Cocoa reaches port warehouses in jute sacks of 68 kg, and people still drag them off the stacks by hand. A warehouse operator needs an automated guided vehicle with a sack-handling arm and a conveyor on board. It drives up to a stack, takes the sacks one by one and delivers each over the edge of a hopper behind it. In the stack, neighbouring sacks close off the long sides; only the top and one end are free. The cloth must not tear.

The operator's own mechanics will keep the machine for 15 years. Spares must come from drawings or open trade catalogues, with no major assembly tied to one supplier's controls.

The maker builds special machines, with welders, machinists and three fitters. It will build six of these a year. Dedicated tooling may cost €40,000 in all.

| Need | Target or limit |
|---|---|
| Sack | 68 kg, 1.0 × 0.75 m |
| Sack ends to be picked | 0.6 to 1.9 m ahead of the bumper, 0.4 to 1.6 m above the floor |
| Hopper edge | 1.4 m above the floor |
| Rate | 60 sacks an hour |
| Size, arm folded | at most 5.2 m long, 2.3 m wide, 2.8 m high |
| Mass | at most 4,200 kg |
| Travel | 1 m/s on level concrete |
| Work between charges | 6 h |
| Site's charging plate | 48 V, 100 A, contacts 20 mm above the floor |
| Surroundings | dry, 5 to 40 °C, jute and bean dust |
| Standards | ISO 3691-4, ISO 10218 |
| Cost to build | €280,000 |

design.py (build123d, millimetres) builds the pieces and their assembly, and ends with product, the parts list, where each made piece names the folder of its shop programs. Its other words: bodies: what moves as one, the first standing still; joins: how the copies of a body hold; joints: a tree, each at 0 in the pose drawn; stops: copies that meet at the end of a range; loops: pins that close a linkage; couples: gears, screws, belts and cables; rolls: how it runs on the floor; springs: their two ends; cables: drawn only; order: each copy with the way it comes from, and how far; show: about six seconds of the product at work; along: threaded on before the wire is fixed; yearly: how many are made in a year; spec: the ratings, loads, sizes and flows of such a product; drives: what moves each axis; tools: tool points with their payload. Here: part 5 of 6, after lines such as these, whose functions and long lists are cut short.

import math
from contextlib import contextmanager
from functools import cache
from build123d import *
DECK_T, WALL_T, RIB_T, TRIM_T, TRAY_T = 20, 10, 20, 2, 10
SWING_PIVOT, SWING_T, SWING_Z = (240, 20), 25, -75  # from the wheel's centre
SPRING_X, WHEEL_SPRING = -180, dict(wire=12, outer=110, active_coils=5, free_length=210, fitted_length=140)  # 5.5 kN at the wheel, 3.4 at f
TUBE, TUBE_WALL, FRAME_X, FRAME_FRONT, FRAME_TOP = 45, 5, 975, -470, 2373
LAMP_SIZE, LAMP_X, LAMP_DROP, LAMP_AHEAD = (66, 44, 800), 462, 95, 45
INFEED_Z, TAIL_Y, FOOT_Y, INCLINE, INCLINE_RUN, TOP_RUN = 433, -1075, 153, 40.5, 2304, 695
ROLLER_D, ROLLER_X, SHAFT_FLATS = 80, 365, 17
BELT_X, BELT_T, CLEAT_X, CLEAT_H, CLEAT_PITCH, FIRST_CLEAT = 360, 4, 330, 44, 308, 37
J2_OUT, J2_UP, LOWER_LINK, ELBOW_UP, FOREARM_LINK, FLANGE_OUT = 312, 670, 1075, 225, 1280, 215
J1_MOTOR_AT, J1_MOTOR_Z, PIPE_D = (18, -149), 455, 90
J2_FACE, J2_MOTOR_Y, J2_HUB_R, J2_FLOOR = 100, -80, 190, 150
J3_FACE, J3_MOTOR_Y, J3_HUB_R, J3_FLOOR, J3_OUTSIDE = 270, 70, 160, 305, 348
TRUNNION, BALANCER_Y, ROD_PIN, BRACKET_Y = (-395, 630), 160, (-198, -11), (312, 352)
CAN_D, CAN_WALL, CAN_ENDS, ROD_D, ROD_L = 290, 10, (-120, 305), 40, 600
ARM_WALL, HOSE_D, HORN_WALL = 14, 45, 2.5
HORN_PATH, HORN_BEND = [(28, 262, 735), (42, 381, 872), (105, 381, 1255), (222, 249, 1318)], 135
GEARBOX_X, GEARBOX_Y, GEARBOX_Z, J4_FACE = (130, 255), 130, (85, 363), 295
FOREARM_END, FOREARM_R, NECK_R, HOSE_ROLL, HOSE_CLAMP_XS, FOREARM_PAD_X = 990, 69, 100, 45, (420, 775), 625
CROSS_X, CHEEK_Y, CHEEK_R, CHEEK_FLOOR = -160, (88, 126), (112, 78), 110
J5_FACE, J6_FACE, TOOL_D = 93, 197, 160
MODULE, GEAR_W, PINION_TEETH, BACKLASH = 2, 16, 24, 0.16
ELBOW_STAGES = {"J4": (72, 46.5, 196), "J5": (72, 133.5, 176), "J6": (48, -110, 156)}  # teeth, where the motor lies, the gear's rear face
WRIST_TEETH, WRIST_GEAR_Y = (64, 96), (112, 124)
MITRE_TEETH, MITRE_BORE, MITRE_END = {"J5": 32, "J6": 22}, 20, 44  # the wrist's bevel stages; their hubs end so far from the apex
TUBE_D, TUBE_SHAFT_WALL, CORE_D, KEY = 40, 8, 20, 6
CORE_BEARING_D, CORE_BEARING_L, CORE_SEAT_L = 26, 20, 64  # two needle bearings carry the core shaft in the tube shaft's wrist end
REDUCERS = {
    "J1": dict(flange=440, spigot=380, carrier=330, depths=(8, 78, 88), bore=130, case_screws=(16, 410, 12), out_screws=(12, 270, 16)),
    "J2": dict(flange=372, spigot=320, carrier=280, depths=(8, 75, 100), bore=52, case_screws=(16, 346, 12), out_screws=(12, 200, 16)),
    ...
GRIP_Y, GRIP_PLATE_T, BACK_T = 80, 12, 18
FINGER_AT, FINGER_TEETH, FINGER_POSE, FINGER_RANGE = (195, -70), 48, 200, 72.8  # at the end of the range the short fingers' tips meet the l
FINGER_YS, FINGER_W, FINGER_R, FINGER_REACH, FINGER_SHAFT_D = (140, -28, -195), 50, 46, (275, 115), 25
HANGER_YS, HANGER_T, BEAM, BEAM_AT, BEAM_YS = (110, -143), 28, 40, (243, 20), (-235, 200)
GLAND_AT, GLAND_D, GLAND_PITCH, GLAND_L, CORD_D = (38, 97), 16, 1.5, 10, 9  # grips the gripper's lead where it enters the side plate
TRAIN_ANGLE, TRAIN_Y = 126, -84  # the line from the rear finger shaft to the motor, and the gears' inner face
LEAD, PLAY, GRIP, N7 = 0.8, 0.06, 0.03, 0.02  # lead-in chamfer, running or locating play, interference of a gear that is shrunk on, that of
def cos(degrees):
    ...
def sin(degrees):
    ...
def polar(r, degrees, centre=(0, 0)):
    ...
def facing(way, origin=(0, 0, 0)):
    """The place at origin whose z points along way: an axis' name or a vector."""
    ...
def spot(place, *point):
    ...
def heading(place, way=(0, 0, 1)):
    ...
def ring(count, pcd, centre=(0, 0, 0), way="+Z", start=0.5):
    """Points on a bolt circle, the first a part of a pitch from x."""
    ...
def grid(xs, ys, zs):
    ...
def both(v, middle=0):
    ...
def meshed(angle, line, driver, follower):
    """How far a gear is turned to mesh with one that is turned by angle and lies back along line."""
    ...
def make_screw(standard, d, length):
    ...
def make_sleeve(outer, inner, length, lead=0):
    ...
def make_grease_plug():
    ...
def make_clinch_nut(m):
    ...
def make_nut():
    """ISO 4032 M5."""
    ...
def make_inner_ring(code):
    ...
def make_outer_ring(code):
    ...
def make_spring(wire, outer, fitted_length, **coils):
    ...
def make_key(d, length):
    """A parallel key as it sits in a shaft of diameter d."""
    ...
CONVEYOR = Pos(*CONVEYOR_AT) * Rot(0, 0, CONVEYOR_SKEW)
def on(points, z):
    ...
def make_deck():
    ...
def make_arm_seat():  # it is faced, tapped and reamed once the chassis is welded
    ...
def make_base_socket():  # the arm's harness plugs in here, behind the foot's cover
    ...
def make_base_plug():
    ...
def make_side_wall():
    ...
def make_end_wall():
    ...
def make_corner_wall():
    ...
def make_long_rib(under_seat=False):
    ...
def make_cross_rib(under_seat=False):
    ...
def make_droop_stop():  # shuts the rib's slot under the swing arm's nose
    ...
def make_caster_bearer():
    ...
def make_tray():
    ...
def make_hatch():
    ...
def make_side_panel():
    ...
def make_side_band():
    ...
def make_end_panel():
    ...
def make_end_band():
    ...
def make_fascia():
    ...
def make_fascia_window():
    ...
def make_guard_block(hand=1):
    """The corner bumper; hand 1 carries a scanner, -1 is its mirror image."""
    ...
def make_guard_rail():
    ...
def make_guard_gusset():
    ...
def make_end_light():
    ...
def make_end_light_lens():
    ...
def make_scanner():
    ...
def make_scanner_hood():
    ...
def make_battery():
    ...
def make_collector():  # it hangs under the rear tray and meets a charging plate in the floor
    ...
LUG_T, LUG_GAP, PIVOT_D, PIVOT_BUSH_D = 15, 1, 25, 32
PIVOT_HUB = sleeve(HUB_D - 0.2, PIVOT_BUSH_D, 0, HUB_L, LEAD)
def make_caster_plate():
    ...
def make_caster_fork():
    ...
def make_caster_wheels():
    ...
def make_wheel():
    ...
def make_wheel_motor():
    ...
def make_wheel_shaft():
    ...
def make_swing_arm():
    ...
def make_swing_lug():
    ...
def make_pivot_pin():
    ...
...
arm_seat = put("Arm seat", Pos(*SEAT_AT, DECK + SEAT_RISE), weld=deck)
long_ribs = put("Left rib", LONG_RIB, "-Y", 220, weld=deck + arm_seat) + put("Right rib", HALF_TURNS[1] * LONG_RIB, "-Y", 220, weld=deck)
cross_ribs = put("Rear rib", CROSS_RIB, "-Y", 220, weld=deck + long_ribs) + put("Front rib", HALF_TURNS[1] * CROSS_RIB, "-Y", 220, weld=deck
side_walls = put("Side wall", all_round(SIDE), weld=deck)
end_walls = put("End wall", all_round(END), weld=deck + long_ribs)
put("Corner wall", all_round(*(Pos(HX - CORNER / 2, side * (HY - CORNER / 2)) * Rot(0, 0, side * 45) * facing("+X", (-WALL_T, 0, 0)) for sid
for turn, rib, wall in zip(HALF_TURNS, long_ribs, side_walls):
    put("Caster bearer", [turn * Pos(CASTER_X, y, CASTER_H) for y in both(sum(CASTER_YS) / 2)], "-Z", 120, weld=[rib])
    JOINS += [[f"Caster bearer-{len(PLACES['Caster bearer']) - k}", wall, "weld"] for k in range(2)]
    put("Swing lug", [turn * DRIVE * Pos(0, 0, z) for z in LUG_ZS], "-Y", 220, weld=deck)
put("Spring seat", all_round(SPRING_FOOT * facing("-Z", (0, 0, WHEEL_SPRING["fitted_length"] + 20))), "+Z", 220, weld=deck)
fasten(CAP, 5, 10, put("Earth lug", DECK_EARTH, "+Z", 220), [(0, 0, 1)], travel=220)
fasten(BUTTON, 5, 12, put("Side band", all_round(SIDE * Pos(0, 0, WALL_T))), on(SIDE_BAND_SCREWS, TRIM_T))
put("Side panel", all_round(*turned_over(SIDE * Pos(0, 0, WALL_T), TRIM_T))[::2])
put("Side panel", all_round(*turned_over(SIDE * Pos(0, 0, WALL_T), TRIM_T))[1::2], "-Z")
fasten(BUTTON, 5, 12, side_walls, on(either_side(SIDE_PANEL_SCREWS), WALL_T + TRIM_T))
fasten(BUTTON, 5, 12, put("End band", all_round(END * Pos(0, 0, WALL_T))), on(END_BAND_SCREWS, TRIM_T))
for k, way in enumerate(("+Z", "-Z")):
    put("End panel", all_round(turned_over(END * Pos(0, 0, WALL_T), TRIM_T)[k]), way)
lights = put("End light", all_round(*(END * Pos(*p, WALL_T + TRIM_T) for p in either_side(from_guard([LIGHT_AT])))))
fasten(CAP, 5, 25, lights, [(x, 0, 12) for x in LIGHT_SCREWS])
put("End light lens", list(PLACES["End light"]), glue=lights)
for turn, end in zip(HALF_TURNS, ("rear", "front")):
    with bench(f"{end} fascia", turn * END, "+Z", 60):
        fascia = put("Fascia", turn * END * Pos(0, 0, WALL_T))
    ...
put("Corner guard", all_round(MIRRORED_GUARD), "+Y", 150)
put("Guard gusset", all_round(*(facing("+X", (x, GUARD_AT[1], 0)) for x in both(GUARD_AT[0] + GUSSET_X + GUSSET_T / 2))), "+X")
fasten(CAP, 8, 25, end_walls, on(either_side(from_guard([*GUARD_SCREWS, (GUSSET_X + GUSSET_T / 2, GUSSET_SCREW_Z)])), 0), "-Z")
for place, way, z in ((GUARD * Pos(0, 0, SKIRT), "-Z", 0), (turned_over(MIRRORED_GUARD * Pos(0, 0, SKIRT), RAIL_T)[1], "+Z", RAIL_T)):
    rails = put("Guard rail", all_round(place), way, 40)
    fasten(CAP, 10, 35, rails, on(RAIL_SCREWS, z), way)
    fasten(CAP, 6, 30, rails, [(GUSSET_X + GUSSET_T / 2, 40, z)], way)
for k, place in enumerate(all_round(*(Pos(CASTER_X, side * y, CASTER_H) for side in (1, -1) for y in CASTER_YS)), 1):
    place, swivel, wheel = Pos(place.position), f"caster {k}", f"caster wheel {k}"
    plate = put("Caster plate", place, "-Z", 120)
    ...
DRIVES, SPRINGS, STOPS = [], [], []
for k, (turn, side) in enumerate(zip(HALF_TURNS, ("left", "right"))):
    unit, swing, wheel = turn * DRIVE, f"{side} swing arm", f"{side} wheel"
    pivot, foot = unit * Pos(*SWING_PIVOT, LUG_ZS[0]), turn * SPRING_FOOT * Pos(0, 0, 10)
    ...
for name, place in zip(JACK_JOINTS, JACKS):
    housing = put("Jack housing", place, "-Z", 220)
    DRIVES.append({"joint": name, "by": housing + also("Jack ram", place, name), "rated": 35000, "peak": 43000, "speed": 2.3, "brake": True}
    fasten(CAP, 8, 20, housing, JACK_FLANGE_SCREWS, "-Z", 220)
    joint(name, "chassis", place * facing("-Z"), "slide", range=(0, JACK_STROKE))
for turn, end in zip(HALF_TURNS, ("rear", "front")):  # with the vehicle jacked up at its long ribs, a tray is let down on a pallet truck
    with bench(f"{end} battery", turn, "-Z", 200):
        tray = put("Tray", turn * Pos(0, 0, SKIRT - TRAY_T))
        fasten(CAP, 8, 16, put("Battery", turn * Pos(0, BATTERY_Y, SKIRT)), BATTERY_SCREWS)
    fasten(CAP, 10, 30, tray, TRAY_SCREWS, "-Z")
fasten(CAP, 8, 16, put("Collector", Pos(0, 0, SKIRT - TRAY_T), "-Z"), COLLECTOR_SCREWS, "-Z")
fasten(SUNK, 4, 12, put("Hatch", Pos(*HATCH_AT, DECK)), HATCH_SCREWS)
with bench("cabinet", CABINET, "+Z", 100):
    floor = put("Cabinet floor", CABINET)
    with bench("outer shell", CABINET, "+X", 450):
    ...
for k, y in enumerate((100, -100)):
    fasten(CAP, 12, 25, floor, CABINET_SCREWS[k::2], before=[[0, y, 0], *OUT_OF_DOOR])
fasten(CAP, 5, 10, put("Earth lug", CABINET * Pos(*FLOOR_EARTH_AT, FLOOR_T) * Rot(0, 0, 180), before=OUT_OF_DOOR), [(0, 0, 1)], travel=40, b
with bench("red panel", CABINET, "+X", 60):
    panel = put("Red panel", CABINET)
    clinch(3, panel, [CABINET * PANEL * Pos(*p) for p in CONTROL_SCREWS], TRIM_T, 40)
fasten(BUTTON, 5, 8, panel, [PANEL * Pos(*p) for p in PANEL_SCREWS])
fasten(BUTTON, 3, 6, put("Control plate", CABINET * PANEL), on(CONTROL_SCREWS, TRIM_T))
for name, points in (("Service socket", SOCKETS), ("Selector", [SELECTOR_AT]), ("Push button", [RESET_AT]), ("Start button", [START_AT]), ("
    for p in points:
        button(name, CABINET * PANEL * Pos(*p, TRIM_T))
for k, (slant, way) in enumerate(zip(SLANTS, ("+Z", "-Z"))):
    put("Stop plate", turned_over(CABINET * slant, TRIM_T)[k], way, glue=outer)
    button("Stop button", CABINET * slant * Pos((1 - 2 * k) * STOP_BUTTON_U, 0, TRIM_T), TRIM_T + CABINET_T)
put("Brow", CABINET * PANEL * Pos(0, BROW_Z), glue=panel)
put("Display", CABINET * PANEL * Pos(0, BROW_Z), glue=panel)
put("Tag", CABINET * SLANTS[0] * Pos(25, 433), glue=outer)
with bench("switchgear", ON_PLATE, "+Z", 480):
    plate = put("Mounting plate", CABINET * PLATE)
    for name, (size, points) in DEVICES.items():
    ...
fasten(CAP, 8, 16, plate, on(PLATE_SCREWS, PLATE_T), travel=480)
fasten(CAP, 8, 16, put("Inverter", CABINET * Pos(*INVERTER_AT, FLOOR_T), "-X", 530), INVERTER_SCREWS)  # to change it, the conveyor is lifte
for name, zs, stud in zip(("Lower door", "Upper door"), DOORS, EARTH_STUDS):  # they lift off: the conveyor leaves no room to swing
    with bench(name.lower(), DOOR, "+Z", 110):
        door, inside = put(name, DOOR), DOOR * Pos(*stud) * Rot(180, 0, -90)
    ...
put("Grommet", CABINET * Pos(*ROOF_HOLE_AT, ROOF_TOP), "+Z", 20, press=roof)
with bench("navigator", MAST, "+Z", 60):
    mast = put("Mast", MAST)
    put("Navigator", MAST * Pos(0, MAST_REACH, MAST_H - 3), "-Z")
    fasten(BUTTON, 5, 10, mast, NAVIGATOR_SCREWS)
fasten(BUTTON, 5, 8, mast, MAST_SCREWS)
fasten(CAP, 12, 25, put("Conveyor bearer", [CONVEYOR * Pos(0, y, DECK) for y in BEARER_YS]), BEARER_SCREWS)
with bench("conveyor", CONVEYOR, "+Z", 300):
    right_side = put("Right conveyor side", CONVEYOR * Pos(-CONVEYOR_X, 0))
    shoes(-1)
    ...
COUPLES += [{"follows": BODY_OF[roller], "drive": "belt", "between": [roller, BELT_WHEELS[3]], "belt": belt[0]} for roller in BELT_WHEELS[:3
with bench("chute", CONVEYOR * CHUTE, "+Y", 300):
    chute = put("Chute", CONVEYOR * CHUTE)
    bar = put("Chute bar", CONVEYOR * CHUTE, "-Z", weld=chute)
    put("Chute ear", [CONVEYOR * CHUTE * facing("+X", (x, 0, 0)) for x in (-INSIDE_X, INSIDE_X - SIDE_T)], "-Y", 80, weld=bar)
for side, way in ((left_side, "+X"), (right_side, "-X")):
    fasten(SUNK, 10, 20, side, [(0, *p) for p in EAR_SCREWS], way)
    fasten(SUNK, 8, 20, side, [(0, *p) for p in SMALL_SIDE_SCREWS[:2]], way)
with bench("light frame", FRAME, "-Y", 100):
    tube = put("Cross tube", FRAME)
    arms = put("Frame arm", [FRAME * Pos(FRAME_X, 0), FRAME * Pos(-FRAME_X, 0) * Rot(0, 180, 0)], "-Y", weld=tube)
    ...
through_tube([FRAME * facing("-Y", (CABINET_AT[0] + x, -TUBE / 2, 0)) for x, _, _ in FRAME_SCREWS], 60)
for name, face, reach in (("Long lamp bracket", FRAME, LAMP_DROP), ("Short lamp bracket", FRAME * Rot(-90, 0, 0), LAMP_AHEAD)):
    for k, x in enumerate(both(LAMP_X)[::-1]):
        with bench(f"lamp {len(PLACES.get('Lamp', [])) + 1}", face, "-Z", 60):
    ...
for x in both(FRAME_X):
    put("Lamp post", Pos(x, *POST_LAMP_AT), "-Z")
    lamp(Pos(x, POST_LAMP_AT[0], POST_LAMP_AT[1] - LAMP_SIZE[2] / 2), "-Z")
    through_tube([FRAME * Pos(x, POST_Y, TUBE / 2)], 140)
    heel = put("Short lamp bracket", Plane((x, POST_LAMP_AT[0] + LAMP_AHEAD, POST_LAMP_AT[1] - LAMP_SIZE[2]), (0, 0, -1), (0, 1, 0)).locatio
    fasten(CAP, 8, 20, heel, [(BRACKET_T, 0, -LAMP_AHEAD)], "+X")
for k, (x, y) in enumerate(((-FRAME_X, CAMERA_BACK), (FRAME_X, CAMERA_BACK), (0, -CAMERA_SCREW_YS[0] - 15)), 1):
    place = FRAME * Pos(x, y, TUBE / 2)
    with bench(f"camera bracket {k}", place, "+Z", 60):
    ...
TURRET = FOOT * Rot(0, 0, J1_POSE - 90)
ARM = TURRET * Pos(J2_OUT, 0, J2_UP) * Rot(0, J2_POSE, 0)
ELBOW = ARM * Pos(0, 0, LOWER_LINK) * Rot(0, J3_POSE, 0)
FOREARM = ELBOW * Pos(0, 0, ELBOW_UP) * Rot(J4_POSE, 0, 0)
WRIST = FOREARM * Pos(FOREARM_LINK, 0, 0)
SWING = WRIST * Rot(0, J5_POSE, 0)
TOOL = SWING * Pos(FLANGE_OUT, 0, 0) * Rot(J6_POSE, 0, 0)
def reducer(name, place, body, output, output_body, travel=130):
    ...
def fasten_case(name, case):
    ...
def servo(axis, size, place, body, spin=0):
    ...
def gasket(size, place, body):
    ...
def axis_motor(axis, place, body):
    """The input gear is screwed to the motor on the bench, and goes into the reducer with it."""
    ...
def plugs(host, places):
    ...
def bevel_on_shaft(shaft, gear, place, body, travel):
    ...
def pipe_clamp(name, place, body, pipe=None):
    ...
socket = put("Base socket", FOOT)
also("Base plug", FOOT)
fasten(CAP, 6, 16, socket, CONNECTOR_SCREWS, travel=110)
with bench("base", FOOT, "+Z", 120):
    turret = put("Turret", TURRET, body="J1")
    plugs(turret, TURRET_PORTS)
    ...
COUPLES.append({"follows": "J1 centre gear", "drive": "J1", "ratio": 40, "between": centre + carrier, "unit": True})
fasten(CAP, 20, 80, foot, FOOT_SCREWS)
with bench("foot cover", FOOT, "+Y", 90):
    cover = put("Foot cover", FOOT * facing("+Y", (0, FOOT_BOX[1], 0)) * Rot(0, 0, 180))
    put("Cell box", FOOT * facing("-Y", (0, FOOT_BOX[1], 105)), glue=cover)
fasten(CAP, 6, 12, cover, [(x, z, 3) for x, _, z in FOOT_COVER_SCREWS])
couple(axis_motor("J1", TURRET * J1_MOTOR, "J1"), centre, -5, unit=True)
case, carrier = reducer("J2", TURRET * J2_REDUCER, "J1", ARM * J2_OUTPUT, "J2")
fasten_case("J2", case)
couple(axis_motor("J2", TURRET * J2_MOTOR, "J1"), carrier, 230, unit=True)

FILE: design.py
PULL = Vector(spot(TURRET.inverse() * ARM, ROD_PIN[0], 0, ROD_PIN[1])) - Vector(TRUNNION[0], 0, TRUNNION[1])
CAN = TURRET * Pos(TRUNNION[0], BALANCER_Y, TRUNNION[1]) * Rot(0, math.degrees(math.atan2(PULL.X, PULL.Z)), 0)
ROD = CAN * Pos(0, 0, PULL.length)
SPRING_L = round(CAN_ENDS[1] + CAP_SEAT_Z + ROD_L - PULL.length, 2)
BALANCER_SPRINGS = {name: dict(wire=wire, outer=outer, active_coils=coils, free_length=440, fitted_length=SPRING_L, hand=hand) for name, (wire, outer, coils, hand) in COILS.items()}
put("Trunnion bush", TURRET * facing("-Y", (TRUNNION[0], INNER_BRACKET_Y[1], TRUNNION[1])), "-Z", 60, "J1", press=turret)
with bench("lower arm", TURRET, "+Y", 120):
    lower_arm = put("Lower arm", ARM, body="J2")
    with bench("balancer", CAN, "-Z", 150):
        can = put("Balancer can", CAN, body="balancer")
        cap = put("Front cap", CAN * Pos(0, 0, CAN_ENDS[1]), body="balancer", weld=can)
        put("Trunnion", [CAN * facing(way, (0, y, 0)) for way, y in zip(("-Y", "+Y"), both(CAN_D / 2))], body="balancer", weld=can)
        put("Rod bush", CAN * Pos(0, 0, CAN_ENDS[1] + ROD_BUSH_Z), body="balancer", press=cap)
        for name, (_, z) in zip(COILS, PISTON_STEPS):
            foot = ROD * Pos(0, 0, z - ROD_L)
            spring = put(f"{name} balancer spring", foot, "-Z", 440, "balancer")
            SPRINGS.append({"copy": spring[0], "from": ["balancer rod", rounded(foot.position)], "to": ["balancer", rounded(spot(foot, 0, 0, SPRING_L))]})
        put("Balancer rod", ROD, "-Z", 640, "balancer rod")
        fasten(CAP, 20, 60, put("Piston", ROD * Pos(0, 0, -ROD_L), "-Z", 120, "balancer rod"), [(0, 0, -PISTON_T)], "-Z")
        put("Rod nut", ROD * Pos(0, 0, -ROD_END_L), body="balancer rod")
        put("Rod end", ROD, body="balancer rod")
        fasten(GRUB, 16, 16, put("Rear cap", CAN * Pos(0, 0, CAN_ENDS[0]), "-Z", body="balancer"), [(0, 0, REAR_CAP[0][1])], "-Z")
        fasten(CAP, 6, 25, can, [facing((x, y, 0), (x, y, z)) for x, y, z in CAN_SCREWS])
    fasten(CAP, 6, 20, put("Rod pin", ARM * ROD_PIN_SEAT, "+Z", 150, "J2"), on(ROD_PIN_SCREWS, 8))
joint("balancer", "J1", CAN * facing("+Y"))
joint("balancer rod", "balancer", ROD, "slide")
fasten(CAP, 16, 50, lower_arm, out_screws("J2", J2_OUTPUT, J2_FLOOR - J2_FACE - 25), "+Y")
fasten(SUNK, 5, 12, put("Shoulder cover", ARM * facing("+Y", (0, J2_FLOOR, 0)), "+Z", 120, "J2"), ring(*ARM_COVER_SCREWS, (0, 0, 4)))
put("Bracket dowel", [TURRET * facing("+Y", p) * Pos(0, 0, -BRACKET_DOWEL_L / 2) for p in BRACKET_DOWELS], "+Z", 40, "J1", press=turret)

with bench("balancer bracket", TURRET, "+Y", 60):
    bracket = put("Balancer bracket", TURRET, body="J1")
    for name, points in (("Bracket pad", [BRACKET_PAD_AT]), ("Holed bracket pad", [BRACKET_SCREWS[k][::2] for k in (0, -1)])):
        put(name, [TURRET * facing("+Y", (x, BRACKET_Y[1], z)) for x, z in points], body="J1", weld=bracket)
    put("Trunnion bush", TURRET * facing("+Y", (TRUNNION[0], BRACKET_Y[0], TRUNNION[1])), body="J1", press=bracket)
fasten(CAP, 20, 60, bracket, [(x, BRACKET_Y[1] - BRACKET_SINK, z) for x, _, z in BRACKET_SCREWS], "+Y")
put("Trunnion cap", [TURRET * facing(way, (TRUNNION[0], y, TRUNNION[1])) for way, y in (("-Y", INNER_BRACKET_Y[0]), ("+Y", BRACKET_Y[1]))], "+Z", 15, "J1", press=turret + bracket)

with bench("upper arm", ELBOW, "-Y", 150):
    elbow = put("Elbow", ELBOW, body="J3")
    plugs(elbow, ELBOW_PORTS)
    case, carrier = reducer("J3", ELBOW * J3_REDUCER, "J3", ARM * J3_OUTPUT, "J2")
    fasten_case("J3", case)
    COUPLES.append({"follows": "J3 rotor", "drive": "J3", "ratio": -210, "between": axis_motor("J3", ELBOW * J3_MOTOR, "J3") + carrier, "unit": True})
    pinions = {}
    for axis, (count, angle, _) in ELBOW_STAGES.items():
        place, spin = ELBOW * WRIST_MOTORS[axis], meshed(0, angle, count, PINION_TEETH)
        gasket("Wrist", place, "J3")
        with bench(f"{axis} motor", place, "-Z", 110):
            case, rotor = servo(axis, "Wrist", place, "J3", spin)
            pinions[axis] = put(f"{axis} pinion", place * Pos(0, 0, 8 + pinion_hub(axis)) * Rot(0, 0, spin), body=f"{axis} rotor", press=rotor)
        fasten(CAP, 8, 30, case, servo_screws("Wrist", z=-16), "-Z")
    SHAFTS = ELBOW * facing("+X", (0, 0, ELBOW_UP))
    shafts = {}
    for axis, name, key, reach in (("J6", "Core", "Core key", 200), ("J5", "Tube", "Tube key", 950)):
        body, (count, _, rear) = f"{axis} shaft", ELBOW_STAGES[axis]
        with bench(body, SHAFTS, "+Z", reach):
            shafts[axis] = put(f"{name} shaft", SHAFTS, body=body)
            put(key, SHAFTS * Pos(0, 0, rear + GEAR_W / 2), "+X", 20, body)
            couple(pinions[axis], put(f"{axis} wheel", SHAFTS * Pos(0, 0, rear), "-Z", body=body, press=shafts[axis]), -count / PINION_TEETH)
            if axis == "J6":
                put("Core spacer", SHAFTS * Pos(0, 0, rear - CORE_SPACER_L), "-Z", body=body)  # passes the bevel's thrust to the bearing, and sets its mesh
                bearing("6804", SHAFTS * Pos(0, 0, GEARBOX_X[0] + 13), elbow, shafts[axis], "-Z")
            else:
                for depth in (CORE_SEAT_L, CORE_BEARING_L):  # their needles run on the hardened core shaft, and the pair takes the moment of its bevel
                    put("Needle bearing", SHAFTS * Pos(0, 0, TUBE_ENDS[1] - depth), "+Z", depth + 10, body, press=shafts[axis])
        joint(body, "J3", SHAFTS)
    with bench("forearm", SHAFTS, "+Z", 930):
        forearm = put("Forearm", FOREARM * Rot(-HOSE_ROLL, 0, 0), body="J4")
        case, carrier = reducer("J4", ELBOW * J4_REDUCER, "J3", place_of(forearm[0]) * J4_OUTPUT, "J4")
        STEPS[-1][-1]["from"] = rounded(heading(SHAFTS, (0, 0, -1)))
        hollow = also("J4 input sleeve", ELBOW * J4_REDUCER, "J4 input")
        fasten(CAP, 10, 65, carrier, out_screws("J4", z=11 - REDUCERS["J4"]["depths"][2]), "-Z")
        couple(pinions["J4"], put("J4 wheel", SHAFTS * Pos(0, 0, ELBOW_STAGES["J4"][2]), "-Z", body="J4 input", press=hollow), -ELBOW_STAGES["J4"][0] / PINION_TEETH)
    joint("J4 input", "J3", SHAFTS)
    couple(hollow, carrier, 50, unit=True)
    fasten_case("J4", case)
    collar = put("Collar", FOREARM * facing("+X", (COLLAR_X, 0, 0)), "+Z", 200, "J4")
    fasten(GRUB, 8, 20, collar, [facing((x, y, 0), (*polar(NECK_R + 20, math.degrees(math.atan2(y, x))), z)) for x, y, z in COLLAR_SCREWS])
    put("Pilot ring", FOREARM * facing("+X", (FOREARM_END - 8, 0, 0)), "+Z", 130, "J4")
    bearing("6208", FOREARM * facing("+X", (FOREARM_END + 44, 0, 0)), ["Pilot ring-1"], shafts["J5"], floating=True)
    APEX = SHAFTS * facing("-Z", (0, 0, FOREARM_LINK + CROSS_X))
    for axis, key, z in (("J5", "Tube key", MITRE_END + 13), ("J6", "Bevel key", MITRE_KEY_Z)):
        put(key, APEX * Pos(0, 0, z), "+X", 20, f"{axis} shaft")
    bevels = {axis: put(f"{axis} bevel pinion", APEX, "-Z", 90, f"{axis} shaft", press=shafts[axis]) for axis in MITRE_TEETH}
    neck = put("Neck", WRIST, "+X", 160, "J4")
    plugs(neck, NECK_PORTS)
    fasten(CAP, 10, 45, neck, NECK_SCREWS, "+X", 170)
    CHEEKS = {"J5": WRIST * facing("+Y"), "J6": WRIST * facing("-Y")}
    CROSS_SPINS = {axis: mitred(APEX, side, MITRE_TEETH[axis]) for axis, side in CHEEKS.items()}
    CROSSES = {axis: side * Pos(CROSS_X, 0) * Rot(0, 0, CROSS_SPINS[axis]) for axis, side in CHEEKS.items()}
    PIVOTS = {axis: side * Rot(0, 0, meshed(CROSS_SPINS[axis], 0, *WRIST_TEETH)) for axis, side in CHEEKS.items()}
    J6_INPUT = SWING * facing("+X") * Rot(0, 0, mitred(PIVOTS["J6"], SWING * facing("+X"), MITRE_TEETH["J6"]))
    crosses, cheeks = {}, {}
    for axis, place in CROSSES.items():
        crosses[axis], wheel = bevel_on_shaft("Cross shaft", f"{axis} bevel wheel", place, f"{axis} cross shaft", 90)
        bearing("3306", place * Pos(0, 0, CROSS_BEARING_Y), neck, crosses[axis])
        joint(f"{axis} cross shaft", "J4", place)
        couple(bevels[axis], wheel, 1)
    for axis, side in CHEEKS.items():
        put("Cheek dowel", [side * Pos(*p, CHEEK_Y[0] - 20) for p in CHEEK_DOWELS], body="J4", press=neck)
        cheeks[axis] = put(f"{axis} cheek", side, body="J4")
        fasten(CAP, 10, 30, cheeks[axis], on(CHEEK_SCREWS, CHEEK_FLOOR - 11))
        if axis == "J5":
            with bench("swing", WRIST, "-Y", 140):
                housing = put("Swing housing", SWING, body="J5")
                plugs(housing, SWING_PORTS)
                pivot, last_pinion = bevel_on_shaft("J6 pivot shaft", "J6 bevel pinion", PIVOTS["J6"], "J6 pivot shaft", 100)
                pivots = {"J6": pivot}
                bearing("3205", CHEEKS["J6"] * Pos(0, 0, J6_SHOULDERS[0]), housing, pivots["J6"])
                j6_input, last_wheel = bevel_on_shaft("J6 input shaft", "J6 bevel wheel", J6_INPUT, "J6 input shaft", 160)
                bearing("3205", SWING * facing("+X", (J6_SHOULDERS[1], 0, 0)), housing, j6_input)
                covers = put("Bearing cover", [SWING * cover for cover in J6_COVERS], "+Z", 100, "J5")
                fasten(SUNK, 4, 16, covers, ring(*COVER_SCREWS, (0, 0, COVER_T)), travel=100)
                put("Pivot seal", SWING * J6_COVERS[0] * Pos(0, 0, 1), "+Z", 60, "J5", press=covers[:1])
                case, j6_carrier = reducer("Wrist", SWING * J6_REDUCER, "J5", TOOL * facing("+X", (J6_FACE - FLANGE_OUT, 0, 0)), "J6")
                fasten_case("Wrist", case)
                j5_case, carrier = reducer("Wrist", SWING * J5_REDUCER, "J5", WRIST * J5_REDUCER, "J4")
                pivots["J5"] = also("J5 input shaft", PIVOTS[axis], "J5 pivot shaft")
                fasten_case("Wrist", j5_case)
                for output in carrier, j6_carrier:
                    put("Carrier dowel", place_of(output[0]) * Pos(*CARRIER_DOWEL, -10), "+Z", 30, BODY_OF[output[0]], press=output)
            fasten(CAP, 8, 20, cheeks[axis], out_screws("Wrist", z=CHEEK_FLOOR - 8.5))
    put("Cheek seal", CHEEKS["J6"] * Pos(0, 0, CHEEK_Y[0] + 1), body="J4", press=cheeks["J6"])
    for axis, side in CHEEKS.items():
        bearing("6005", side * Pos(0, 0, CHEEK_FLOOR - 12), cheeks[axis], pivots[axis])
        joint(f"{axis} pivot shaft", "J4", side)
        put("Wrist key", CROSSES[axis] * Pos(0, 0, sum(WRIST_GEAR_Y) / 2), "+X", 15, f"{axis} cross shaft")
        put("Wrist key", PIVOTS[axis] * Pos(0, 0, sum(WRIST_GEAR_Y) / 2), "+X", 15, f"{axis} pivot shaft")
        small = put("Wrist pinion", CROSSES[axis] * Pos(0, 0, WRIST_GEAR_Y[0]), body=f"{axis} cross shaft", press=crosses[axis])
        large = put("Wrist wheel", PIVOTS[axis] * Pos(0, 0, WRIST_GEAR_Y[0]), body=f"{axis} pivot shaft", press=pivots[axis])
        couple(small, large, -WRIST_TEETH[1] / WRIST_TEETH[0])
        lid = put("J5 lid" if axis == "J5" else "Cheek lid", side * Pos(0, 0, CHEEK_Y[1]), body="J4")
        fasten(SUNK, 4, 12, lid, on(LID_SCREWS, 4))
        plugs(lid, LID_PORTS)
    joint("J6 input shaft", "J5", SWING * facing("+X"))
    COUPLES.append({"follows": "J5 pivot shaft", "drive": "J5", "ratio": -33, "between": pivots["J5"] + j5_case, "unit": True})
    couple(j6_input, j6_carrier, 33, unit=True)
    couple(last_pinion, last_wheel, -1)
    flange = put("Tool flange", place_of(j6_carrier[0]), body="J6")
    fasten(CAP, 8, 20, flange, out_screws("Wrist", z=9))
    fasten(CAP, 8, 16, put("Harness clip", ELBOW * CLIP, body="J3"), [(0, 0, 3)])
    fasten(CAP, 8, 12, put("Hose clip", place_of("J5 lid-1") * HOSE_CLIP, body="J4"), [(0, 0, 3)])
    with bench("IO bracket", ELBOW, "-Y", 60):
        bracket = put("IO bracket", ELBOW, body="J3")
        for way, z in zip(("-Z", "+Z"), IO_Z):
            clinch(5, bracket, [ELBOW * facing(way, (x, IO_AT[1], z)) for x in both(88, IO_AT[0])], 3, 20, [rounded(heading(ELBOW, (0, -80, 0)))])
        clinch(5, bracket, [ELBOW * TOOL_BOX * Pos(*p[:2]) for p in TOOL_BOX_SCREWS], 3, 20)
        tool_box = put("Tool box", ELBOW * TOOL_BOX, "+Z", 120, "J3")
        also("Tool plug", ELBOW * TOOL_BOX, "J3")
        fasten(BUTTON, 5, 8, tool_box, TOOL_BOX_SCREWS, travel=120)
    fasten(CAP, 6, 12, bracket, [(x, IO_Y[1] - 3, z) for x, z in IO_SCREWS], "-Y")
    fasten(CAP, 5, 30, put("IO module", [ELBOW * facing(way, (*IO_AT, z)) for way, z in zip(("-Z", "+Z"), IO_Z)], body="J3"), grid(both(88), [0], [22]))
fasten(CAP, 12, 40, lower_arm, out_screws("J3", J3_OUTPUT, J3_FLOOR - J3_FACE - 13), "+Y")
fasten(SUNK, 5, 12, put("Elbow cover", ARM * facing("+Y", (0, J3_FLOOR, LOWER_LINK)), body="J2"), ring(*ARM_COVER_SCREWS, (0, 0, 4)))
pipe_clamp("Pipe clamp half", ARM * HORN_CLAMP, "J2", "Horn")
put("Horn bush", tube_ends(ARM, HORN_PATH), "+Z", 15, "J2", press=["Horn-1"])
pipe_clamp("Pipe clamp half", ARM * SLEEVE_CLAMP, "J2")
for x in HOSE_CLAMP_XS:
    pipe_clamp("Hose clamp half", place_of(forearm[0]) * Pos(x, 0, BOSS_Z + CLAMP_H) * Rot(0, 0, 90), "J4")


# The gripper
def across(p, y, angle=0):
    return TOOL * facing("-Y", (p[0], y, p[1])) * Rot(0, 0, angle)


put("Centring disc", TOOL * FLANGE * Pos(0, 0, -8), body="J6")
put("Tool dowel", TOOL * FLANGE * Pos(*TOOL_DOWEL) * Pos(0, 0, -10), body="J6", press=flange)
fasten(CAP, 10, 25, put("Back plate", TOOL * FLANGE, body="J6"), on(TOOL_SCREWS, BACK_T - 8))
IDLER_SPIN = meshed(FINGER_POSE, TRAIN_ANGLE, FINGER_TEETH, FINGER_TEETH)
MOTOR_SPIN = meshed(IDLER_SPIN, TRAIN_ANGLE, FINGER_TEETH, PINION_TEETH)
side = put("Drive side", across((0, 0), -INNER_Y), body="J6")
fasten(CAP, 8, 25, side, [(BACK_T / 2, z, GRIP_PLATE_T) for z in BACK_SCREW_ZS])
motor = put("Gripper motor", across(GRIP_MOTOR_AT, -INNER_Y), "-Z", body="J6")
shaft = also("Gripper motor shaft", across(GRIP_MOTOR_AT, -INNER_Y, MOTOR_SPIN), "finger rotor")
fasten(SUNK, 5, 20, side, [spot(Pos(*GRIP_MOTOR_AT, GRIP_PLATE_T), *p) for p in GRIP_MOTOR_SCREWS])
pinion = put("Finger pinion", across(GRIP_MOTOR_AT, TRAIN_Y, MOTOR_SPIN), body="finger rotor", press=shaft)
pins = put("Idler pin", [across(p, -GRIP_Y) for p in (IDLER_AT, GUARD_POST_AT)], body="J6")
fasten(CAP, 8, 16, put("Wide washer M8", [place_of(pin) * facing("-Z", (0, 0, -GRIP_PLATE_T)) for pin in pins], body="J6"), [(0, 0, 2)])
with bench("idler", across(IDLER_AT, TRAIN_Y), "+Z", 60):
    idler = put("Idler", across(IDLER_AT, TRAIN_Y, IDLER_SPIN), body="finger idler")
    put("Idler bush", across(IDLER_AT, TRAIN_Y), body="finger idler", press=idler)
fasten(BUTTON, 5, 8, put("Gear guard", across((0, 0), -GRIP_Y - IDLER_PIN[-1][1]), body="J6"), on([IDLER_AT, GUARD_POST_AT], 3))
fasten(CAP, 8, 25, put("Gripper side", across((0, 0), GRIP_Y), "-Z", 80, "J6"), [(BACK_T / 2, z, 0) for z in BACK_SCREW_ZS], "-Z")
GLAND = TOOL * facing("+Y", (GLAND_AT[0], GRIP_Y, GLAND_AT[1]))
put("Cable gland", GLAND, "+Z", 20, "J6")
beam = put("Beam", TOOL, "+X", body="J6")
fasten(CAP, 6, 50, beam, grid([BEAM_X + BEAM - 5], both(GRIP_Y - GRIP_PLATE_T / 2), BEAM_SCREW_ZS), "+X")
FINGER_SETS = list(zip(("fingers", "front fingers"), ("Long finger", "Short finger"), FINGER_AXES, (FINGER_POSE, meshed(FINGER_POSE, 0, FINGER_TEETH, FINGER_TEETH))))


def finger(body, name, at, angle, y, way):
    back = -1 if body == "fingers" else 1
    put("Finger key", across(at, y + FINGER_W / 2, angle), "+X", 15, body)
    fasten(GRUB, 8, 30, put(name, across(at, y + FINGER_W, angle), way, 240, body), [(0, back * (FINGER_SHAFT_D / 2 + 30), FINGER_W / 2)], (0, back, 0))


with bench("fingers", TOOL, (-cos(TRAIN_ANGLE), 0, -sin(TRAIN_ANGLE)), 100):
    wheels = []
    for body, name, at, angle in FINGER_SETS:
        with bench(f"{name.lower()} shaft", TOOL, "-Y", 440):
            rod = put("Finger shaft", across(at, 0, angle), body=body)
            finger(body, name, at, angle, FINGER_YS[1], "-Z")
            put("Wheel key", across(at, TRAIN_Y - GEAR_W / 2, angle), "+X", 15, body)
            wheels.append(put("Finger wheel", across(at, TRAIN_Y, angle), "+Z", 130, body, press=rod))
        joint(body, "J6", across(at, 0), **({"range": (0, FINGER_RANGE)} if body == "fingers" else {}))
    for y, way, out in zip(HANGER_YS, ("+Y", "-Y"), (1.9, 0.1)):
        with bench(f"hanger {len(PLACES.get('Hanger', [])) + 1}", TOOL, way, 100):
            hanger = put("Hanger", across((0, 0), y + HANGER_T), body="J6")
            put("Finger bush", [across(at, y + HANGER_T + out) for at in FINGER_AXES], body="J6", press=hanger)
    for body, name, at, angle in FINGER_SETS:
        finger(body, name, at, angle, FINGER_YS[0], "-Z")
        finger(body, name, at, angle, FINGER_YS[2], "+Z")
joint("finger idler", "J6", across(IDLER_AT, 0))
joint("finger rotor", "J6", across(GRIP_MOTOR_AT, 0))
couple(wheels[1], wheels[0], -1)
couple(idler, wheels[0], -1)
couple(pinion, idler, -FINGER_TEETH / PINION_TEETH)
DRIVES.append({"joint": "fingers", "by": motor + shaft, "rated": 80, "peak": 160, "speed": 150, "brake": True})
for k, place in enumerate(PLACES["Short finger"], 1):
    put("Needle", [place * facing("-Y", p) for p in NEEDLES], "+Z", 30, "front fingers", glue=[f"Short finger-{k}"])
fasten(CAP, 8, 60, beam, grid(HANGER_SCREW_XS, [y + HANGER_T / 2 for y in HANGER_YS], [BEAM_AT[1] + BEAM / 2]))
fasten(CAP, 5, 16, put("Wheel guard", TOOL, "-Z", 260, "J6"), WHEEL_GUARD_SCREWS, "-Z", 220)
fasten(BUTTON, 4, 10, put("Hood", TOOL, body="J6"), [place * Pos(0, 0, TRIM_T) for place in HOOD_SCREWS])
fasten(CAP, 5, 16, put("Range sensor", TOOL, "+Y", body="J6"), grid([BEAM_AT[0]], [BEAM_YS[1] + 5], BEAM_SCREW_ZS), "+Y")
put("Sack", CONVEYOR * Pos(0, SACK_Y, INFEED_Z + ROLLER_D / 2 + BELT_T + CLEAT_H - 10), rests=belt)

if __name__ == "__main__":
    assembly = Compound(children=[
        *copies("Deck", make_deck()),  # Deck
        *copies("Arm seat", make_arm_seat()),  # Arm seat
        *copies("Left rib", make_long_rib(under_seat=True)),  # Left rib
        *copies("Right rib", make_long_rib()),  # Right rib
        *copies("Rear rib", make_cross_rib()),  # Rear rib
        *copies("Front rib", make_cross_rib(under_seat=True)),  # Front rib
        *copies("Side wall", make_side_wall()),  # Side wall
        *copies("End wall", make_end_wall()),  # End wall
        *copies("Corner wall", make_corner_wall()),  # Corner wall
        *copies("Caster bearer", make_caster_bearer()),  # Caster bearer
        *copies("Swing lug", make_swing_lug()),  # Swing lug
        *copies("Spring seat", make_spring_seat()),  # Spring seat
        *copies("Earth lug", make_earth_lug()),  # Earth lug
        *copies("Side band", make_side_band()),  # Side band
        *copies("Side panel", make_side_panel()),  # Side panel
        *copies("End band", make_end_band()),  # End band
        *copies("End panel", make_end_panel()),  # End panel
        *copies("End light", make_end_light()),  # End light
        *copies("End light lens", make_end_light_lens()),  # End light lens
        *copies("Fascia", make_fascia()),  # Fascia
        *copies("Fascia window", make_fascia_window()),  # Fascia window
        *copies("Scanner guard", make_guard_block(1)),  # Scanner guard
        *copies("Scanner", make_scanner()),  # Scanner
        *copies("Scanner hood", make_scanner_hood()),  # Scanner hood
        *copies("Corner guard", make_guard_block(-1)),  # Corner guard
        *copies("Guard gusset", make_guard_gusset()),  # Guard gusset
        *copies("Guard rail", make_guard_rail()),  # Guard rail
        *copies("Caster plate", make_caster_plate()),  # Caster plate
        *copies("Caster fork", make_caster_fork()),  # Caster fork
        *copies("Caster wheels", make_caster_wheels()),  # Caster wheels
        *copies("Swing arm", make_swing_arm()),  # Swing arm
        *copies("Pivot hub", revolved(PIVOT_HUB)),  # Pivot hub
        *copies("Pivot bush", make_sleeve(PIVOT_BUSH_D, PIVOT_D, SWING_T)),  # Pivot bush
        *copies("Wheel motor", make_wheel_motor()),  # Wheel motor
        *copies("Wheel shaft", make_wheel_shaft()),  # Wheel shaft
        *copies("Drive wheel", make_wheel()),  # Drive wheel
        *copies("End washer", make_end_washer()),  # End washer
        *copies("Wheel spring", make_spring(**WHEEL_SPRING)),  # Wheel spring

        *copies("Pivot pin", make_pivot_pin()),  # Pivot pin
        *copies("Droop stop", make_droop_stop()),  # Droop stop
        *copies("Jack housing", make_jack_housing()),  # Jack housing
        *copies("Jack ram", make_jack_ram()),  # Jack ram
        *copies("Tray", make_tray()),  # Tray
        *copies("Battery", make_battery()),  # Battery
        *copies("Collector", make_collector()),  # Collector
        *copies("Hatch", make_hatch()),  # Hatch
        *copies("Cabinet floor", make_cabinet_floor()),  # Cabinet floor
        *copies("Outer shell", make_outer_shell()),  # Outer shell
        *copies("Clinch nut M5", make_clinch_nut(5)),  # Clinch nut M5
        *copies("Plate bar", make_plate_bar()),  # Plate bar
        *copies("Kick strip", make_kick_strip()),  # Kick strip
        *copies("Inner shell", make_inner_shell()),  # Inner shell
        *copies("Frame bar", make_frame_bar()),  # Frame bar
        *copies("Roof", make_roof()),  # Roof
        *copies("Red panel", make_red_panel()),  # Red panel
        *copies("Clinch nut M3", make_clinch_nut(3)),  # Clinch nut M3
        *copies("Control plate", make_control_plate()),  # Control plate
        *copies("Service socket", make_button("socket")),  # Service socket
        *copies("Socket coupler", make_contact_block()),  # Socket coupler
        *copies("Selector", make_button("selector")),  # Selector
        *copies("Contact block", make_contact_block()),  # Contact block
        *copies("Push button", make_button("push")),  # Push button
        *copies("Start button", make_button("push")),  # Start button
        *copies("Stop button", make_button("stop")),  # Stop button
        *copies("Stop plate", make_stop_plate()),  # Stop plate
        *copies("Brow", make_brow()),  # Brow
        *copies("Display", make_display()),  # Display
        *copies("Tag", make_tag()),  # Tag
        *copies("Mounting plate", make_mounting_plate()),  # Mounting plate
        *copies("Servo drive", make_device("Servo drive")),  # Servo drive
        *copies("Belt drive", make_device("Belt drive")),  # Belt drive
        *copies("Controller", make_device("Controller")),  # Controller
        *copies("Safety PLC", make_device("Safety PLC")),  # Safety PLC
        *copies("Wheel driver", make_device("Wheel driver")),  # Wheel driver
        *copies("Converter", make_device("Converter")),  # Converter
        *copies("Lamp driver", make_device("Lamp driver")),  # Lamp driver
        *copies("Fuse block", make_device("Fuse block")),  # Fuse block
        *copies("Braking resistor", make_device("Braking resistor")),  # Braking resistor
        *copies("Contactor", make_device("Contactor")),  # Contactor
        *copies("Fuse switch", make_device("Fuse switch")),  # Fuse switch
        *copies("Switch shaft", make_switch_shaft()),  # Switch shaft
        *copies("Fuse holder", make_device("Fuse holder")),  # Fuse holder
        *copies("Earth bar", make_device("Earth bar")),  # Earth bar
        *copies("Fan", make_fan()),  # Fan
        *copies("Board spacer", make_sleeve(6, 3.2, BOARD_LIFT)),  # Board spacer
        *copies("Relay board", make_relay_board()),  # Relay board
        *copies("Inverter", make_inverter()),  # Inverter
        *copies("Lower door", make_door(upper=False)),  # Lower door
        *copies("Earth stud", make_sleeve(5, 0, 10)),  # Earth stud
        *copies("Nut M5", make_nut()),  # Nut M5
        *copies("Upper door", make_door(upper=True)),  # Upper door
        *copies("Handle base", make_handle_base()),  # Handle base
        *copies("Door handle", make_door_handle()),  # Door handle
        *copies("Handle nut", make_sleeve(30, 22, 7)),  # Handle nut
        *copies("Grommet", make_grommet()),  # Grommet
        *copies("Mast", make_mast()),  # Mast
        *copies("Navigator", make_navigator()),  # Navigator
        *copies("Conveyor bearer", make_bearer()),  # Conveyor bearer
        *copies("Right conveyor side", make_conveyor_side(-1)),  # Right conveyor side
        *copies("Infeed bed", make_bed(0)),  # Infeed bed
        *copies("Conveyor tie", make_tie()),  # Conveyor tie
        *copies("Incline bed", make_bed(1)),  # Incline bed
        *copies("Top bed", make_bed(2)),  # Top bed
        *copies("Roller shaft", make_roller_shaft()),  # Roller shaft
        *copies("Roller", make_roller()),  # Roller
        *copies("Drum motor shaft", make_roller_shaft("motor")),  # Drum motor shaft
        *copies("Drum", make_roller()),  # Drum
        *copies("Tail shaft", make_roller_shaft("tail")),  # Tail shaft
        *copies("Tail roller", make_roller()),  # Tail roller
        *copies("Belt shoe", make_shoe()),  # Belt shoe
        *copies("Take-up screw", make_screw(CAP, 8, TAKE_UP_L)),  # Take-up screw
        *copies("Jack block", make_jack_block()),  # Jack block
        *copies("Belt", make_belt()),  # Belt
        *copies("Left conveyor side", make_conveyor_side(1)),  # Left conveyor side
        *copies("Conduit", make_conduit()),  # Conduit
        *copies("Conduit bush", make_conduit_bush()),  # Conduit bush
        *copies("Saddle", make_saddle()),  # Saddle
        *copies("Chute", make_chute()),  # Chute
        *copies("Chute bar", make_chute_bar()),  # Chute bar
        *copies("Chute ear", make_chute_ear()),  # Chute ear
        *copies("Cross tube", make_cross_tube()),  # Cross tube
        *copies("Frame arm", make_frame_arm()),  # Frame arm
        *copies("Tube plug", make_tube_plug()),  # Tube plug
        *copies("Crush sleeve", make_sleeve(SLEEVE_D, 9, TUBE)),  # Crush sleeve
        *copies("Washer M8", make_sleeve(16, 8.4, WASHER_T)),  # Washer M8
        *copies("Lamp", make_lamp()),  # Lamp
        *copies("Lamp lens", make_lamp_lens()),  # Lamp lens
        *copies("Long lamp bracket", make_lamp_bracket(LAMP_DROP)),  # Long lamp bracket
        *copies("Short lamp bracket", make_lamp_bracket(LAMP_AHEAD)),  # Short lamp bracket
        *copies("Lamp post", make_lamp_post()),  # Lamp post
        *copies("Camera foot", make_camera_foot()),  # Camera foot
        *copies("Camera cheek", make_camera_cheek()),  # Camera cheek
        *copies("Camera", make_camera()),  # Camera
        *copies("Base socket", make_base_socket()),  # Base socket
        *copies("Base plug", make_base_plug()),  # Base plug
        *copies("Turret", make_turret()),  # Turret
        *copies("Pipe seal", make_sleeve(110, PIPE_D, 12)),  # Pipe seal
        *copies("J1 stop pin", make_sleeve(20, 0, 100, 2)),  # J1 stop pin
        *copies("J1 reducer case", make_reducer_case("J1")),  # J1 reducer case
        *copies("J1 reducer seal", make_reducer_seal("J1")),  # J1 reducer seal
        *copies("J1 reducer carrier", make_reducer_carrier("J1")),  # J1 reducer carrier
        *copies("J1 centre gear", make_centre_gear()),  # J1 centre gear
        *copies("J1 input gear", make_input_gear("J1")),  # J1 input gear
        *copies("Foot", make_foot()),  # Foot
        *copies("Cable pipe", make_cable_pipe()),  # Cable pipe
        *copies("Foot dowel", make_sleeve(16, 0, 60, 1.6)),  # Foot dowel
        *copies("Foot cover", make_foot_cover()),  # Foot cover
        *copies("Cell box", make_cell_box()),  # Cell box
        *copies("Axis gasket", make_gasket("Axis")),  # Axis gasket
        *copies("Axis motor case", make_servo_case("Axis")),  # Axis motor case
        *copies("Axis motor rotor", make_servo_rotor("Axis")),  # Axis motor rotor
        *copies("Axis motor brake", make_servo_brake("Axis")),  # Axis motor brake
        *copies("Axis motor encoder", make_servo_encoder("Axis")),  # Axis motor encoder
        *copies("J2 reducer case", make_reducer_case("J2")),  # J2 reducer case
        *copies("J2 reducer seal", make_reducer_seal("J2")),  # J2 reducer seal
        *copies("J2 reducer carrier", make_reducer_carrier("J2")),  # J2 reducer carrier
        *copies("J2 input gear", make_input_gear("J2")),  # J2 input gear
        *copies("Shoulder motor case", make_servo_case("Shoulder")),  # Shoulder motor case
        *copies("Shoulder motor rotor", make_servo_rotor("Shoulder")),  # Shoulder motor rotor
        *copies("Shoulder motor brake", make_servo_brake("Shoulder")),  # Shoulder motor brake
        *copies("Shoulder motor encoder", make_servo_encoder("Shoulder")),  # Shoulder motor encoder
        *copies("Trunnion bush", make_sleeve(TRUNNION_BUSH_D, TRUNNION_D, TRUNNION_BUSH_L)),  # Trunnion bush
        *copies("Lower arm", make_lower_arm()),  # Lower arm
        *copies("Balancer can", make_can()),  # Balancer can
        *copies("Front cap", revolved(FRONT_CAP)),  # Front cap
        *copies("Trunnion", revolved(trunnion_pin())),  # Trunnion
        *copies("Rod bush", make_sleeve(ROD_D + 8, ROD_D + PLAY, ROD_BUSH_L)),  # Rod bush
        *copies("Outer balancer spring", make_spring(**BALANCER_SPRINGS["Outer"])),  # Outer balancer spring
        *copies("Middle balancer spring", make_spring(**BALANCER_SPRINGS["Middle"])),  # Middle balancer spring
        *copies("Inner balancer spring", make_spring(**BALANCER_SPRINGS["Inner"])),  # Inner balancer spring
        *copies("Balancer rod", make_rod()),  # Balancer rod
        *copies("Piston", revolved(PISTON)),  # Piston
        *copies("Rod end", make_rod_end()),  # Rod end
        *copies("Rod nut", make_rod_nut()),  # Rod nut
        *copies("Rear cap", make_rear_cap()),  # Rear cap
        *copies("Rod pin", make_rod_pin()),  # Rod pin
        *copies("Shoulder cover", make_arm_cover(J2_RECESS)),  # Shoulder cover
        *copies("Bracket dowel", make_sleeve(BRACKET_DOWEL_D + 0.01, 0, BRACKET_DOWEL_L, 2)),  # Bracket dowel
        *copies("Trunnion cap", make_trunnion_cap()),  # Trunnion cap
        *copies("Balancer bracket", make_balancer_bracket()),  # Balancer bracket
        *copies("Bracket pad", make_bracket_pad()),  # Bracket pad
        *copies("Holed bracket pad", make_bracket_pad(holed=True)),  # Holed bracket pad
        *copies("Elbow", make_elbow()),  # Elbow
        *copies("J3 reducer case", make_reducer_case("J3")),  # J3 reducer case
        *copies("J3 reducer seal", make_reducer_seal("J3")),  # J3 reducer seal
        *copies("J3 reducer carrier", make_reducer_carrier("J3")),  # J3 reducer carrier
        *copies("J3 input gear", make_input_gear("J3")),  # J3 input gear
        *copies("Wrist gasket", make_gasket("Wrist")),  # Wrist gasket
        *copies("Wrist motor case", make_servo_case("Wrist")),  # Wrist motor case
        *copies("Wrist motor rotor", make_servo_rotor("Wrist")),  # Wrist motor rotor
        *copies("Wrist motor brake", make_servo_brake("Wrist")),  # Wrist motor brake
        *copies("Wrist motor encoder", make_servo_encoder("Wrist")),  # Wrist motor encoder
        *copies("J4 pinion", make_gear(*GEARS["J4 pinion"])),  # J4 pinion
        *copies("J5 pinion", make_gear(*GEARS["J5 pinion"])),  # J5 pinion
        *copies("J6 pinion", make_gear(*GEARS["J6 pinion"])),  # J6 pinion
        *copies("Core shaft", make_core_shaft()),  # Core shaft
        *copies("Core key", make_key(CORE_D, 14)),  # Core key
        *copies("J6 wheel", make_gear(*GEARS["J6 wheel"])),  # J6 wheel
        *copies("Bearing 6804 outer ring", make_outer_ring("6804")),  # Bearing 6804 outer ring
        *copies("Bearing 6804 inner ring", make_inner_ring("6804")),  # Bearing 6804 inner ring
        *copies("Tube shaft", make_tube_shaft()),  # Tube shaft
        *copies("Needle bearing", make_needle_bearing()),  # Needle bearing
        *copies("Tube key", make_key(TUBE_D, 14)),  # Tube key
        *copies("J5 wheel", make_gear(*GEARS["J5 wheel"])),  # J5 wheel
        *copies("Forearm", make_forearm()),  # Forearm
        *copies("J4 reducer case", make_reducer_case("J4")),  # J4 reducer case
        *copies("J4 reducer seal", make_reducer_seal("J4")),  # J4 reducer seal
        *copies("J4 reducer carrier", make_reducer_carrier("J4")),  # J4 reducer carrier
        *copies("J4 input sleeve", make_input_sleeve()),  # J4 input sleeve
        *copies("J4 wheel", make_gear(*GEARS["J4 wheel"])),  # J4 wheel
        *copies("Collar", make_collar()),  # Collar
        *copies("Pilot ring", make_pilot_ring()),  # Pilot ring
        *copies("Bearing 6208 outer ring", make_outer_ring("6208")),  # Bearing 6208 outer ring
        *copies("Bearing 6208 inner ring", make_inner_ring("6208")),  # Bearing 6208 inner ring
        *copies("J5 bevel pinion", make_mitre_gear(*MITRES["J5 bevel pinion"])),  # J5 bevel pinion
        *copies("J5 bevel wheel", make_mitre_gear(*MITRES["J5 bevel wheel"])),  # J5 bevel wheel
        *copies("J6 bevel pinion", make_mitre_gear(*MITRES["J6 bevel"])),  # J6 bevel pinion
        *copies("J6 bevel wheel", make_mitre_gear(*MITRES["J6 bevel"])),  # J6 bevel wheel
        *copies("Bevel key", make_key(MITRE_BORE, 14)),  # Bevel key
        *copies("Neck", make_neck()),  # Neck
        *copies("Cross shaft", make_bevel_shaft(CROSS_STEPS)),  # Cross shaft
        *copies("Bearing 3306 outer ring", make_outer_ring("3306")),  # Bearing 3306 outer ring
        *copies("Bearing 3306 inner ring", make_inner_ring("3306")),  # Bearing 3306 inner ring
        *copies("Cheek dowel", make_sleeve(12.01, 0, 35, 1.2)),  # Cheek dowel
        *copies("J5 cheek", make_cheek("J5")),  # J5 cheek
        *copies("Swing housing", make_swing_housing()),  # Swing housing
        *copies("J6 pivot shaft", make_bevel_shaft(PIVOT_STEPS)),  # J6 pivot shaft
        *copies("Bearing 3205 outer ring", make_outer_ring("3205")),  # Bearing 3205 outer ring
        *copies("Bearing 3205 inner ring", make_inner_ring("3205")),  # Bearing 3205 inner ring
        *copies("J6 input shaft", make_bevel_shaft([(30, J6_SHOULDERS[1]), (25, 150)], keyed=False)),  # J6 input shaft
        *copies("Wrist reducer case", make_reducer_case("Wrist")),  # Wrist reducer case
        *copies("Wrist reducer seal", make_reducer_seal("Wrist")),  # Wrist reducer seal
        *copies("Wrist reducer carrier", make_reducer_carrier("Wrist")),  # Wrist reducer carrier
        *copies("J5 input shaft", make_j5_input()),  # J5 input shaft
        *copies("J6 cheek", make_cheek("J6")),  # J6 cheek
        *copies("Bearing 6005 outer ring", make_outer_ring("6005")),  # Bearing 6005 outer ring
        *copies("Bearing 6005 inner ring", make_inner_ring("6005")),  # Bearing 6005 inner ring
        *copies("Wrist key", make_key(25, 10)),  # Wrist key
        *copies("Wrist pinion", make_gear(*GEARS["Wrist pinion"])),  # Wrist pinion
        *copies("Wrist wheel", make_gear(*GEARS["Wrist wheel"])),  # Wrist wheel
        *copies("Cheek lid", make_cheek_lid()),  # Cheek lid
        *copies("J5 lid", make_cheek_lid(clip=True)),  # J5 lid
        *copies("Grease plug", make_grease_plug()),  # Grease plug
        *copies("Bearing cover", make_bearing_cover()),  # Bearing cover
        *copies("Pivot seal", make_sleeve(35, 25, 7)),  # Pivot seal
        *copies("Cheek seal", make_sleeve(38, 25, 7)),  # Cheek seal
        *copies("Carrier dowel", make_sleeve(CARRIER_DOWEL_D, 0, 20, 0.8)),  # Carrier dowel
        *copies("Core spacer", make_sleeve(24, CORE_D + 0.1, CORE_SPACER_L)),  # Core spacer
        *copies("Axis motor socket", make_motor_socket()),  # Axis motor socket
        *copies("Shoulder motor socket", make_motor_socket()),  # Shoulder motor socket
        *copies("Wrist motor socket", make_motor_socket()),  # Wrist motor socket
        *copies("Tool flange", make_tool_flange()),  # Tool flange
        *copies("Harness clip", make_clip(CLIP_BORE)),  # Harness clip
        *copies("Hose clip", make_clip(HOSE_D)),  # Hose clip
        *copies("Tool box", make_tool_box()),  # Tool box
        *copies("Tool plug", make_tool_plug()),  # Tool plug
        *copies("Cable gland", make_gland()),  # Cable gland
        *copies("IO bracket", make_io_bracket()),  # IO bracket
        *copies("IO module", make_io_module()),  # IO module
        *copies("Elbow cover", make_arm_cover(J3_RECESS)),  # Elbow cover
        *copies("Pipe clamp half", make_clamp_half()),  # Pipe clamp half
        *copies("Horn", make_horn()),  # Horn
        *copies("Horn bush", make_horn_bush()),  # Horn bush
        *copies("Hose clamp half", make_clamp_half()),  # Hose clamp half
        *copies("Centring disc", make_centring_disc()),  # Centring disc
        *copies("Tool dowel", make_sleeve(10, 0, 20, 1)),  # Tool dowel
        *copies("Back plate", make_back_plate()),  # Back plate
        *copies("Drive side", make_gripper_side(drive=True)),  # Drive side
        *copies("Gripper motor", make_grip_motor()),  # Gripper motor
        *copies("Gripper motor shaft", make_grip_motor_shaft()),  # Gripper motor shaft
        *copies("Finger pinion", make_gear(*GEARS["Finger pinion"])),  # Finger pinion
        *copies("Idler pin", make_idler_pin()),  # Idler pin
        *copies("Idler", make_gear(*GEARS["Idler"])),  # Idler
        *copies("Gear guard", make_gear_guard()),  # Gear guard
        *copies("Wheel guard", make_wheel_guard()),  # Wheel guard
        *copies("Idler bush", make_sleeve(IDLER_BUSH_D, 20, GEAR_W)),  # Idler bush
        *copies("Wide washer M8", make_sleeve(24, 8.4, 2)),  # Wide washer M8
        *copies("Gripper side", make_gripper_side()),  # Gripper side
        *copies("Beam", make_beam()),  # Beam
        *copies("Finger shaft", make_finger_shaft()),  # Finger shaft
        *copies("Finger key", make_key(FINGER_SHAFT_D, 40)),  # Finger key
        *copies("Long finger", make_finger(front=False)),  # Long finger
        *copies("Wheel key", make_key(FINGER_SHAFT_D, 14)),  # Wheel key
        *copies("Finger wheel", make_gear(*GEARS["Finger wheel"])),  # Finger wheel
        *copies("Short finger", make_finger(front=True)),  # Short finger
        *copies("Hanger", make_hanger()),  # Hanger
        *copies("Finger bush", make_sleeve(32, FINGER_SHAFT_D + PLAY, 30)),  # Finger bush
        *copies("Needle", revolved(NEEDLE)),  # Needle
        *copies("Hood", make_hood()),  # Hood
        *copies("Range sensor", make_range_sensor()),  # Range sensor
        *copies("Sack", make_sack()),  # Sack
        *copies("Countersunk screw M4x12", make_screw(SUNK, 4, 12)),  # Countersunk screw M4x12
        *copies("Countersunk screw M4x16", make_screw(SUNK, 4, 16)),  # Countersunk screw M4x16
        *copies("Countersunk screw M5x12", make_screw(SUNK, 5, 12)),  # Countersunk screw M5x12
        *copies("Countersunk screw M5x20", make_screw(SUNK, 5, 20)),  # Countersunk screw M5x20
        *copies("Countersunk screw M6x20", make_screw(SUNK, 6, 20)),  # Countersunk screw M6x20
        *copies("Countersunk screw M8x20", make_screw(SUNK, 8, 20)),  # Countersunk screw M8x20
        *copies("Countersunk screw M8x30", make_screw(SUNK, 8, 30)),  # Countersunk screw M8x30
        *copies("Countersunk screw M10x20", make_screw(SUNK, 10, 20)),  # Countersunk screw M10x20
        *copies("Countersunk screw M10x30", make_screw(SUNK, 10, 30)),  # Countersunk screw M10x30
        *copies("Set screw M8x20", make_screw(GRUB, 8, 20)),  # Set screw M8x20
        *copies("Set screw M8x30", make_screw(GRUB, 8, 30)),  # Set screw M8x30
        *copies("Set screw M16x16", make_screw(GRUB, 16, 16)),  # Set screw M16x16
        *copies("Cap screw M3x20", make_screw(CAP, 3, 20)),  # Cap screw M3x20
        *copies("Cap screw M5x10", make_screw(CAP, 5, 10)),  # Cap screw M5x10
        *copies("Cap screw M5x16", make_screw(CAP, 5, 16)),  # Cap screw M5x16
        *copies("Cap screw M5x25", make_screw(CAP, 5, 25)),  # Cap screw M5x25
        *copies("Cap screw M5x30", make_screw(CAP, 5, 30)),  # Cap screw M5x30
        *copies("Cap screw M6x12", make_screw(CAP, 6, 12)),  # Cap screw M6x12
        *copies("Cap screw M6x16", make_screw(CAP, 6, 16)),  # Cap screw M6x16
        *copies("Cap screw M6x20", make_screw(CAP, 6, 20)),  # Cap screw M6x20
        *copies("Cap screw M6x25", make_screw(CAP, 6, 25)),  # Cap screw M6x25
        *copies("Cap screw M6x30", make_screw(CAP, 6, 30)),  # Cap screw M6x30
        *copies("Cap screw M6x50", make_screw(CAP, 6, 50)),  # Cap screw M6x50
        *copies("Cap screw M6x80", make_screw(CAP, 6, 80)),  # Cap screw M6x80
        *copies("Cap screw M8x12", make_screw(CAP, 8, 12)),  # Cap screw M8x12
        *copies("Cap screw M8x16", make_screw(CAP, 8, 16)),  # Cap screw M8x16
        *copies("Cap screw M8x20", make_screw(CAP, 8, 20)),  # Cap screw M8x20
        *copies("Cap screw M8x25", make_screw(CAP, 8, 25)),  # Cap screw M8x25
        *copies("Cap screw M8x30", make_screw(CAP, 8, 30)),  # Cap screw M8x30
        *copies("Cap screw M8x35", make_screw(CAP, 8, 35)),  # Cap screw M8x35
        *copies("Cap screw M8x40", make_screw(CAP, 8, 40)),  # Cap screw M8x40
        *copies("Cap screw M8x60", make_screw(CAP, 8, 60)),  # Cap screw M8x60
        *copies("Cap screw M8x140", make_screw(CAP, 8, 140)),  # Cap screw M8x140
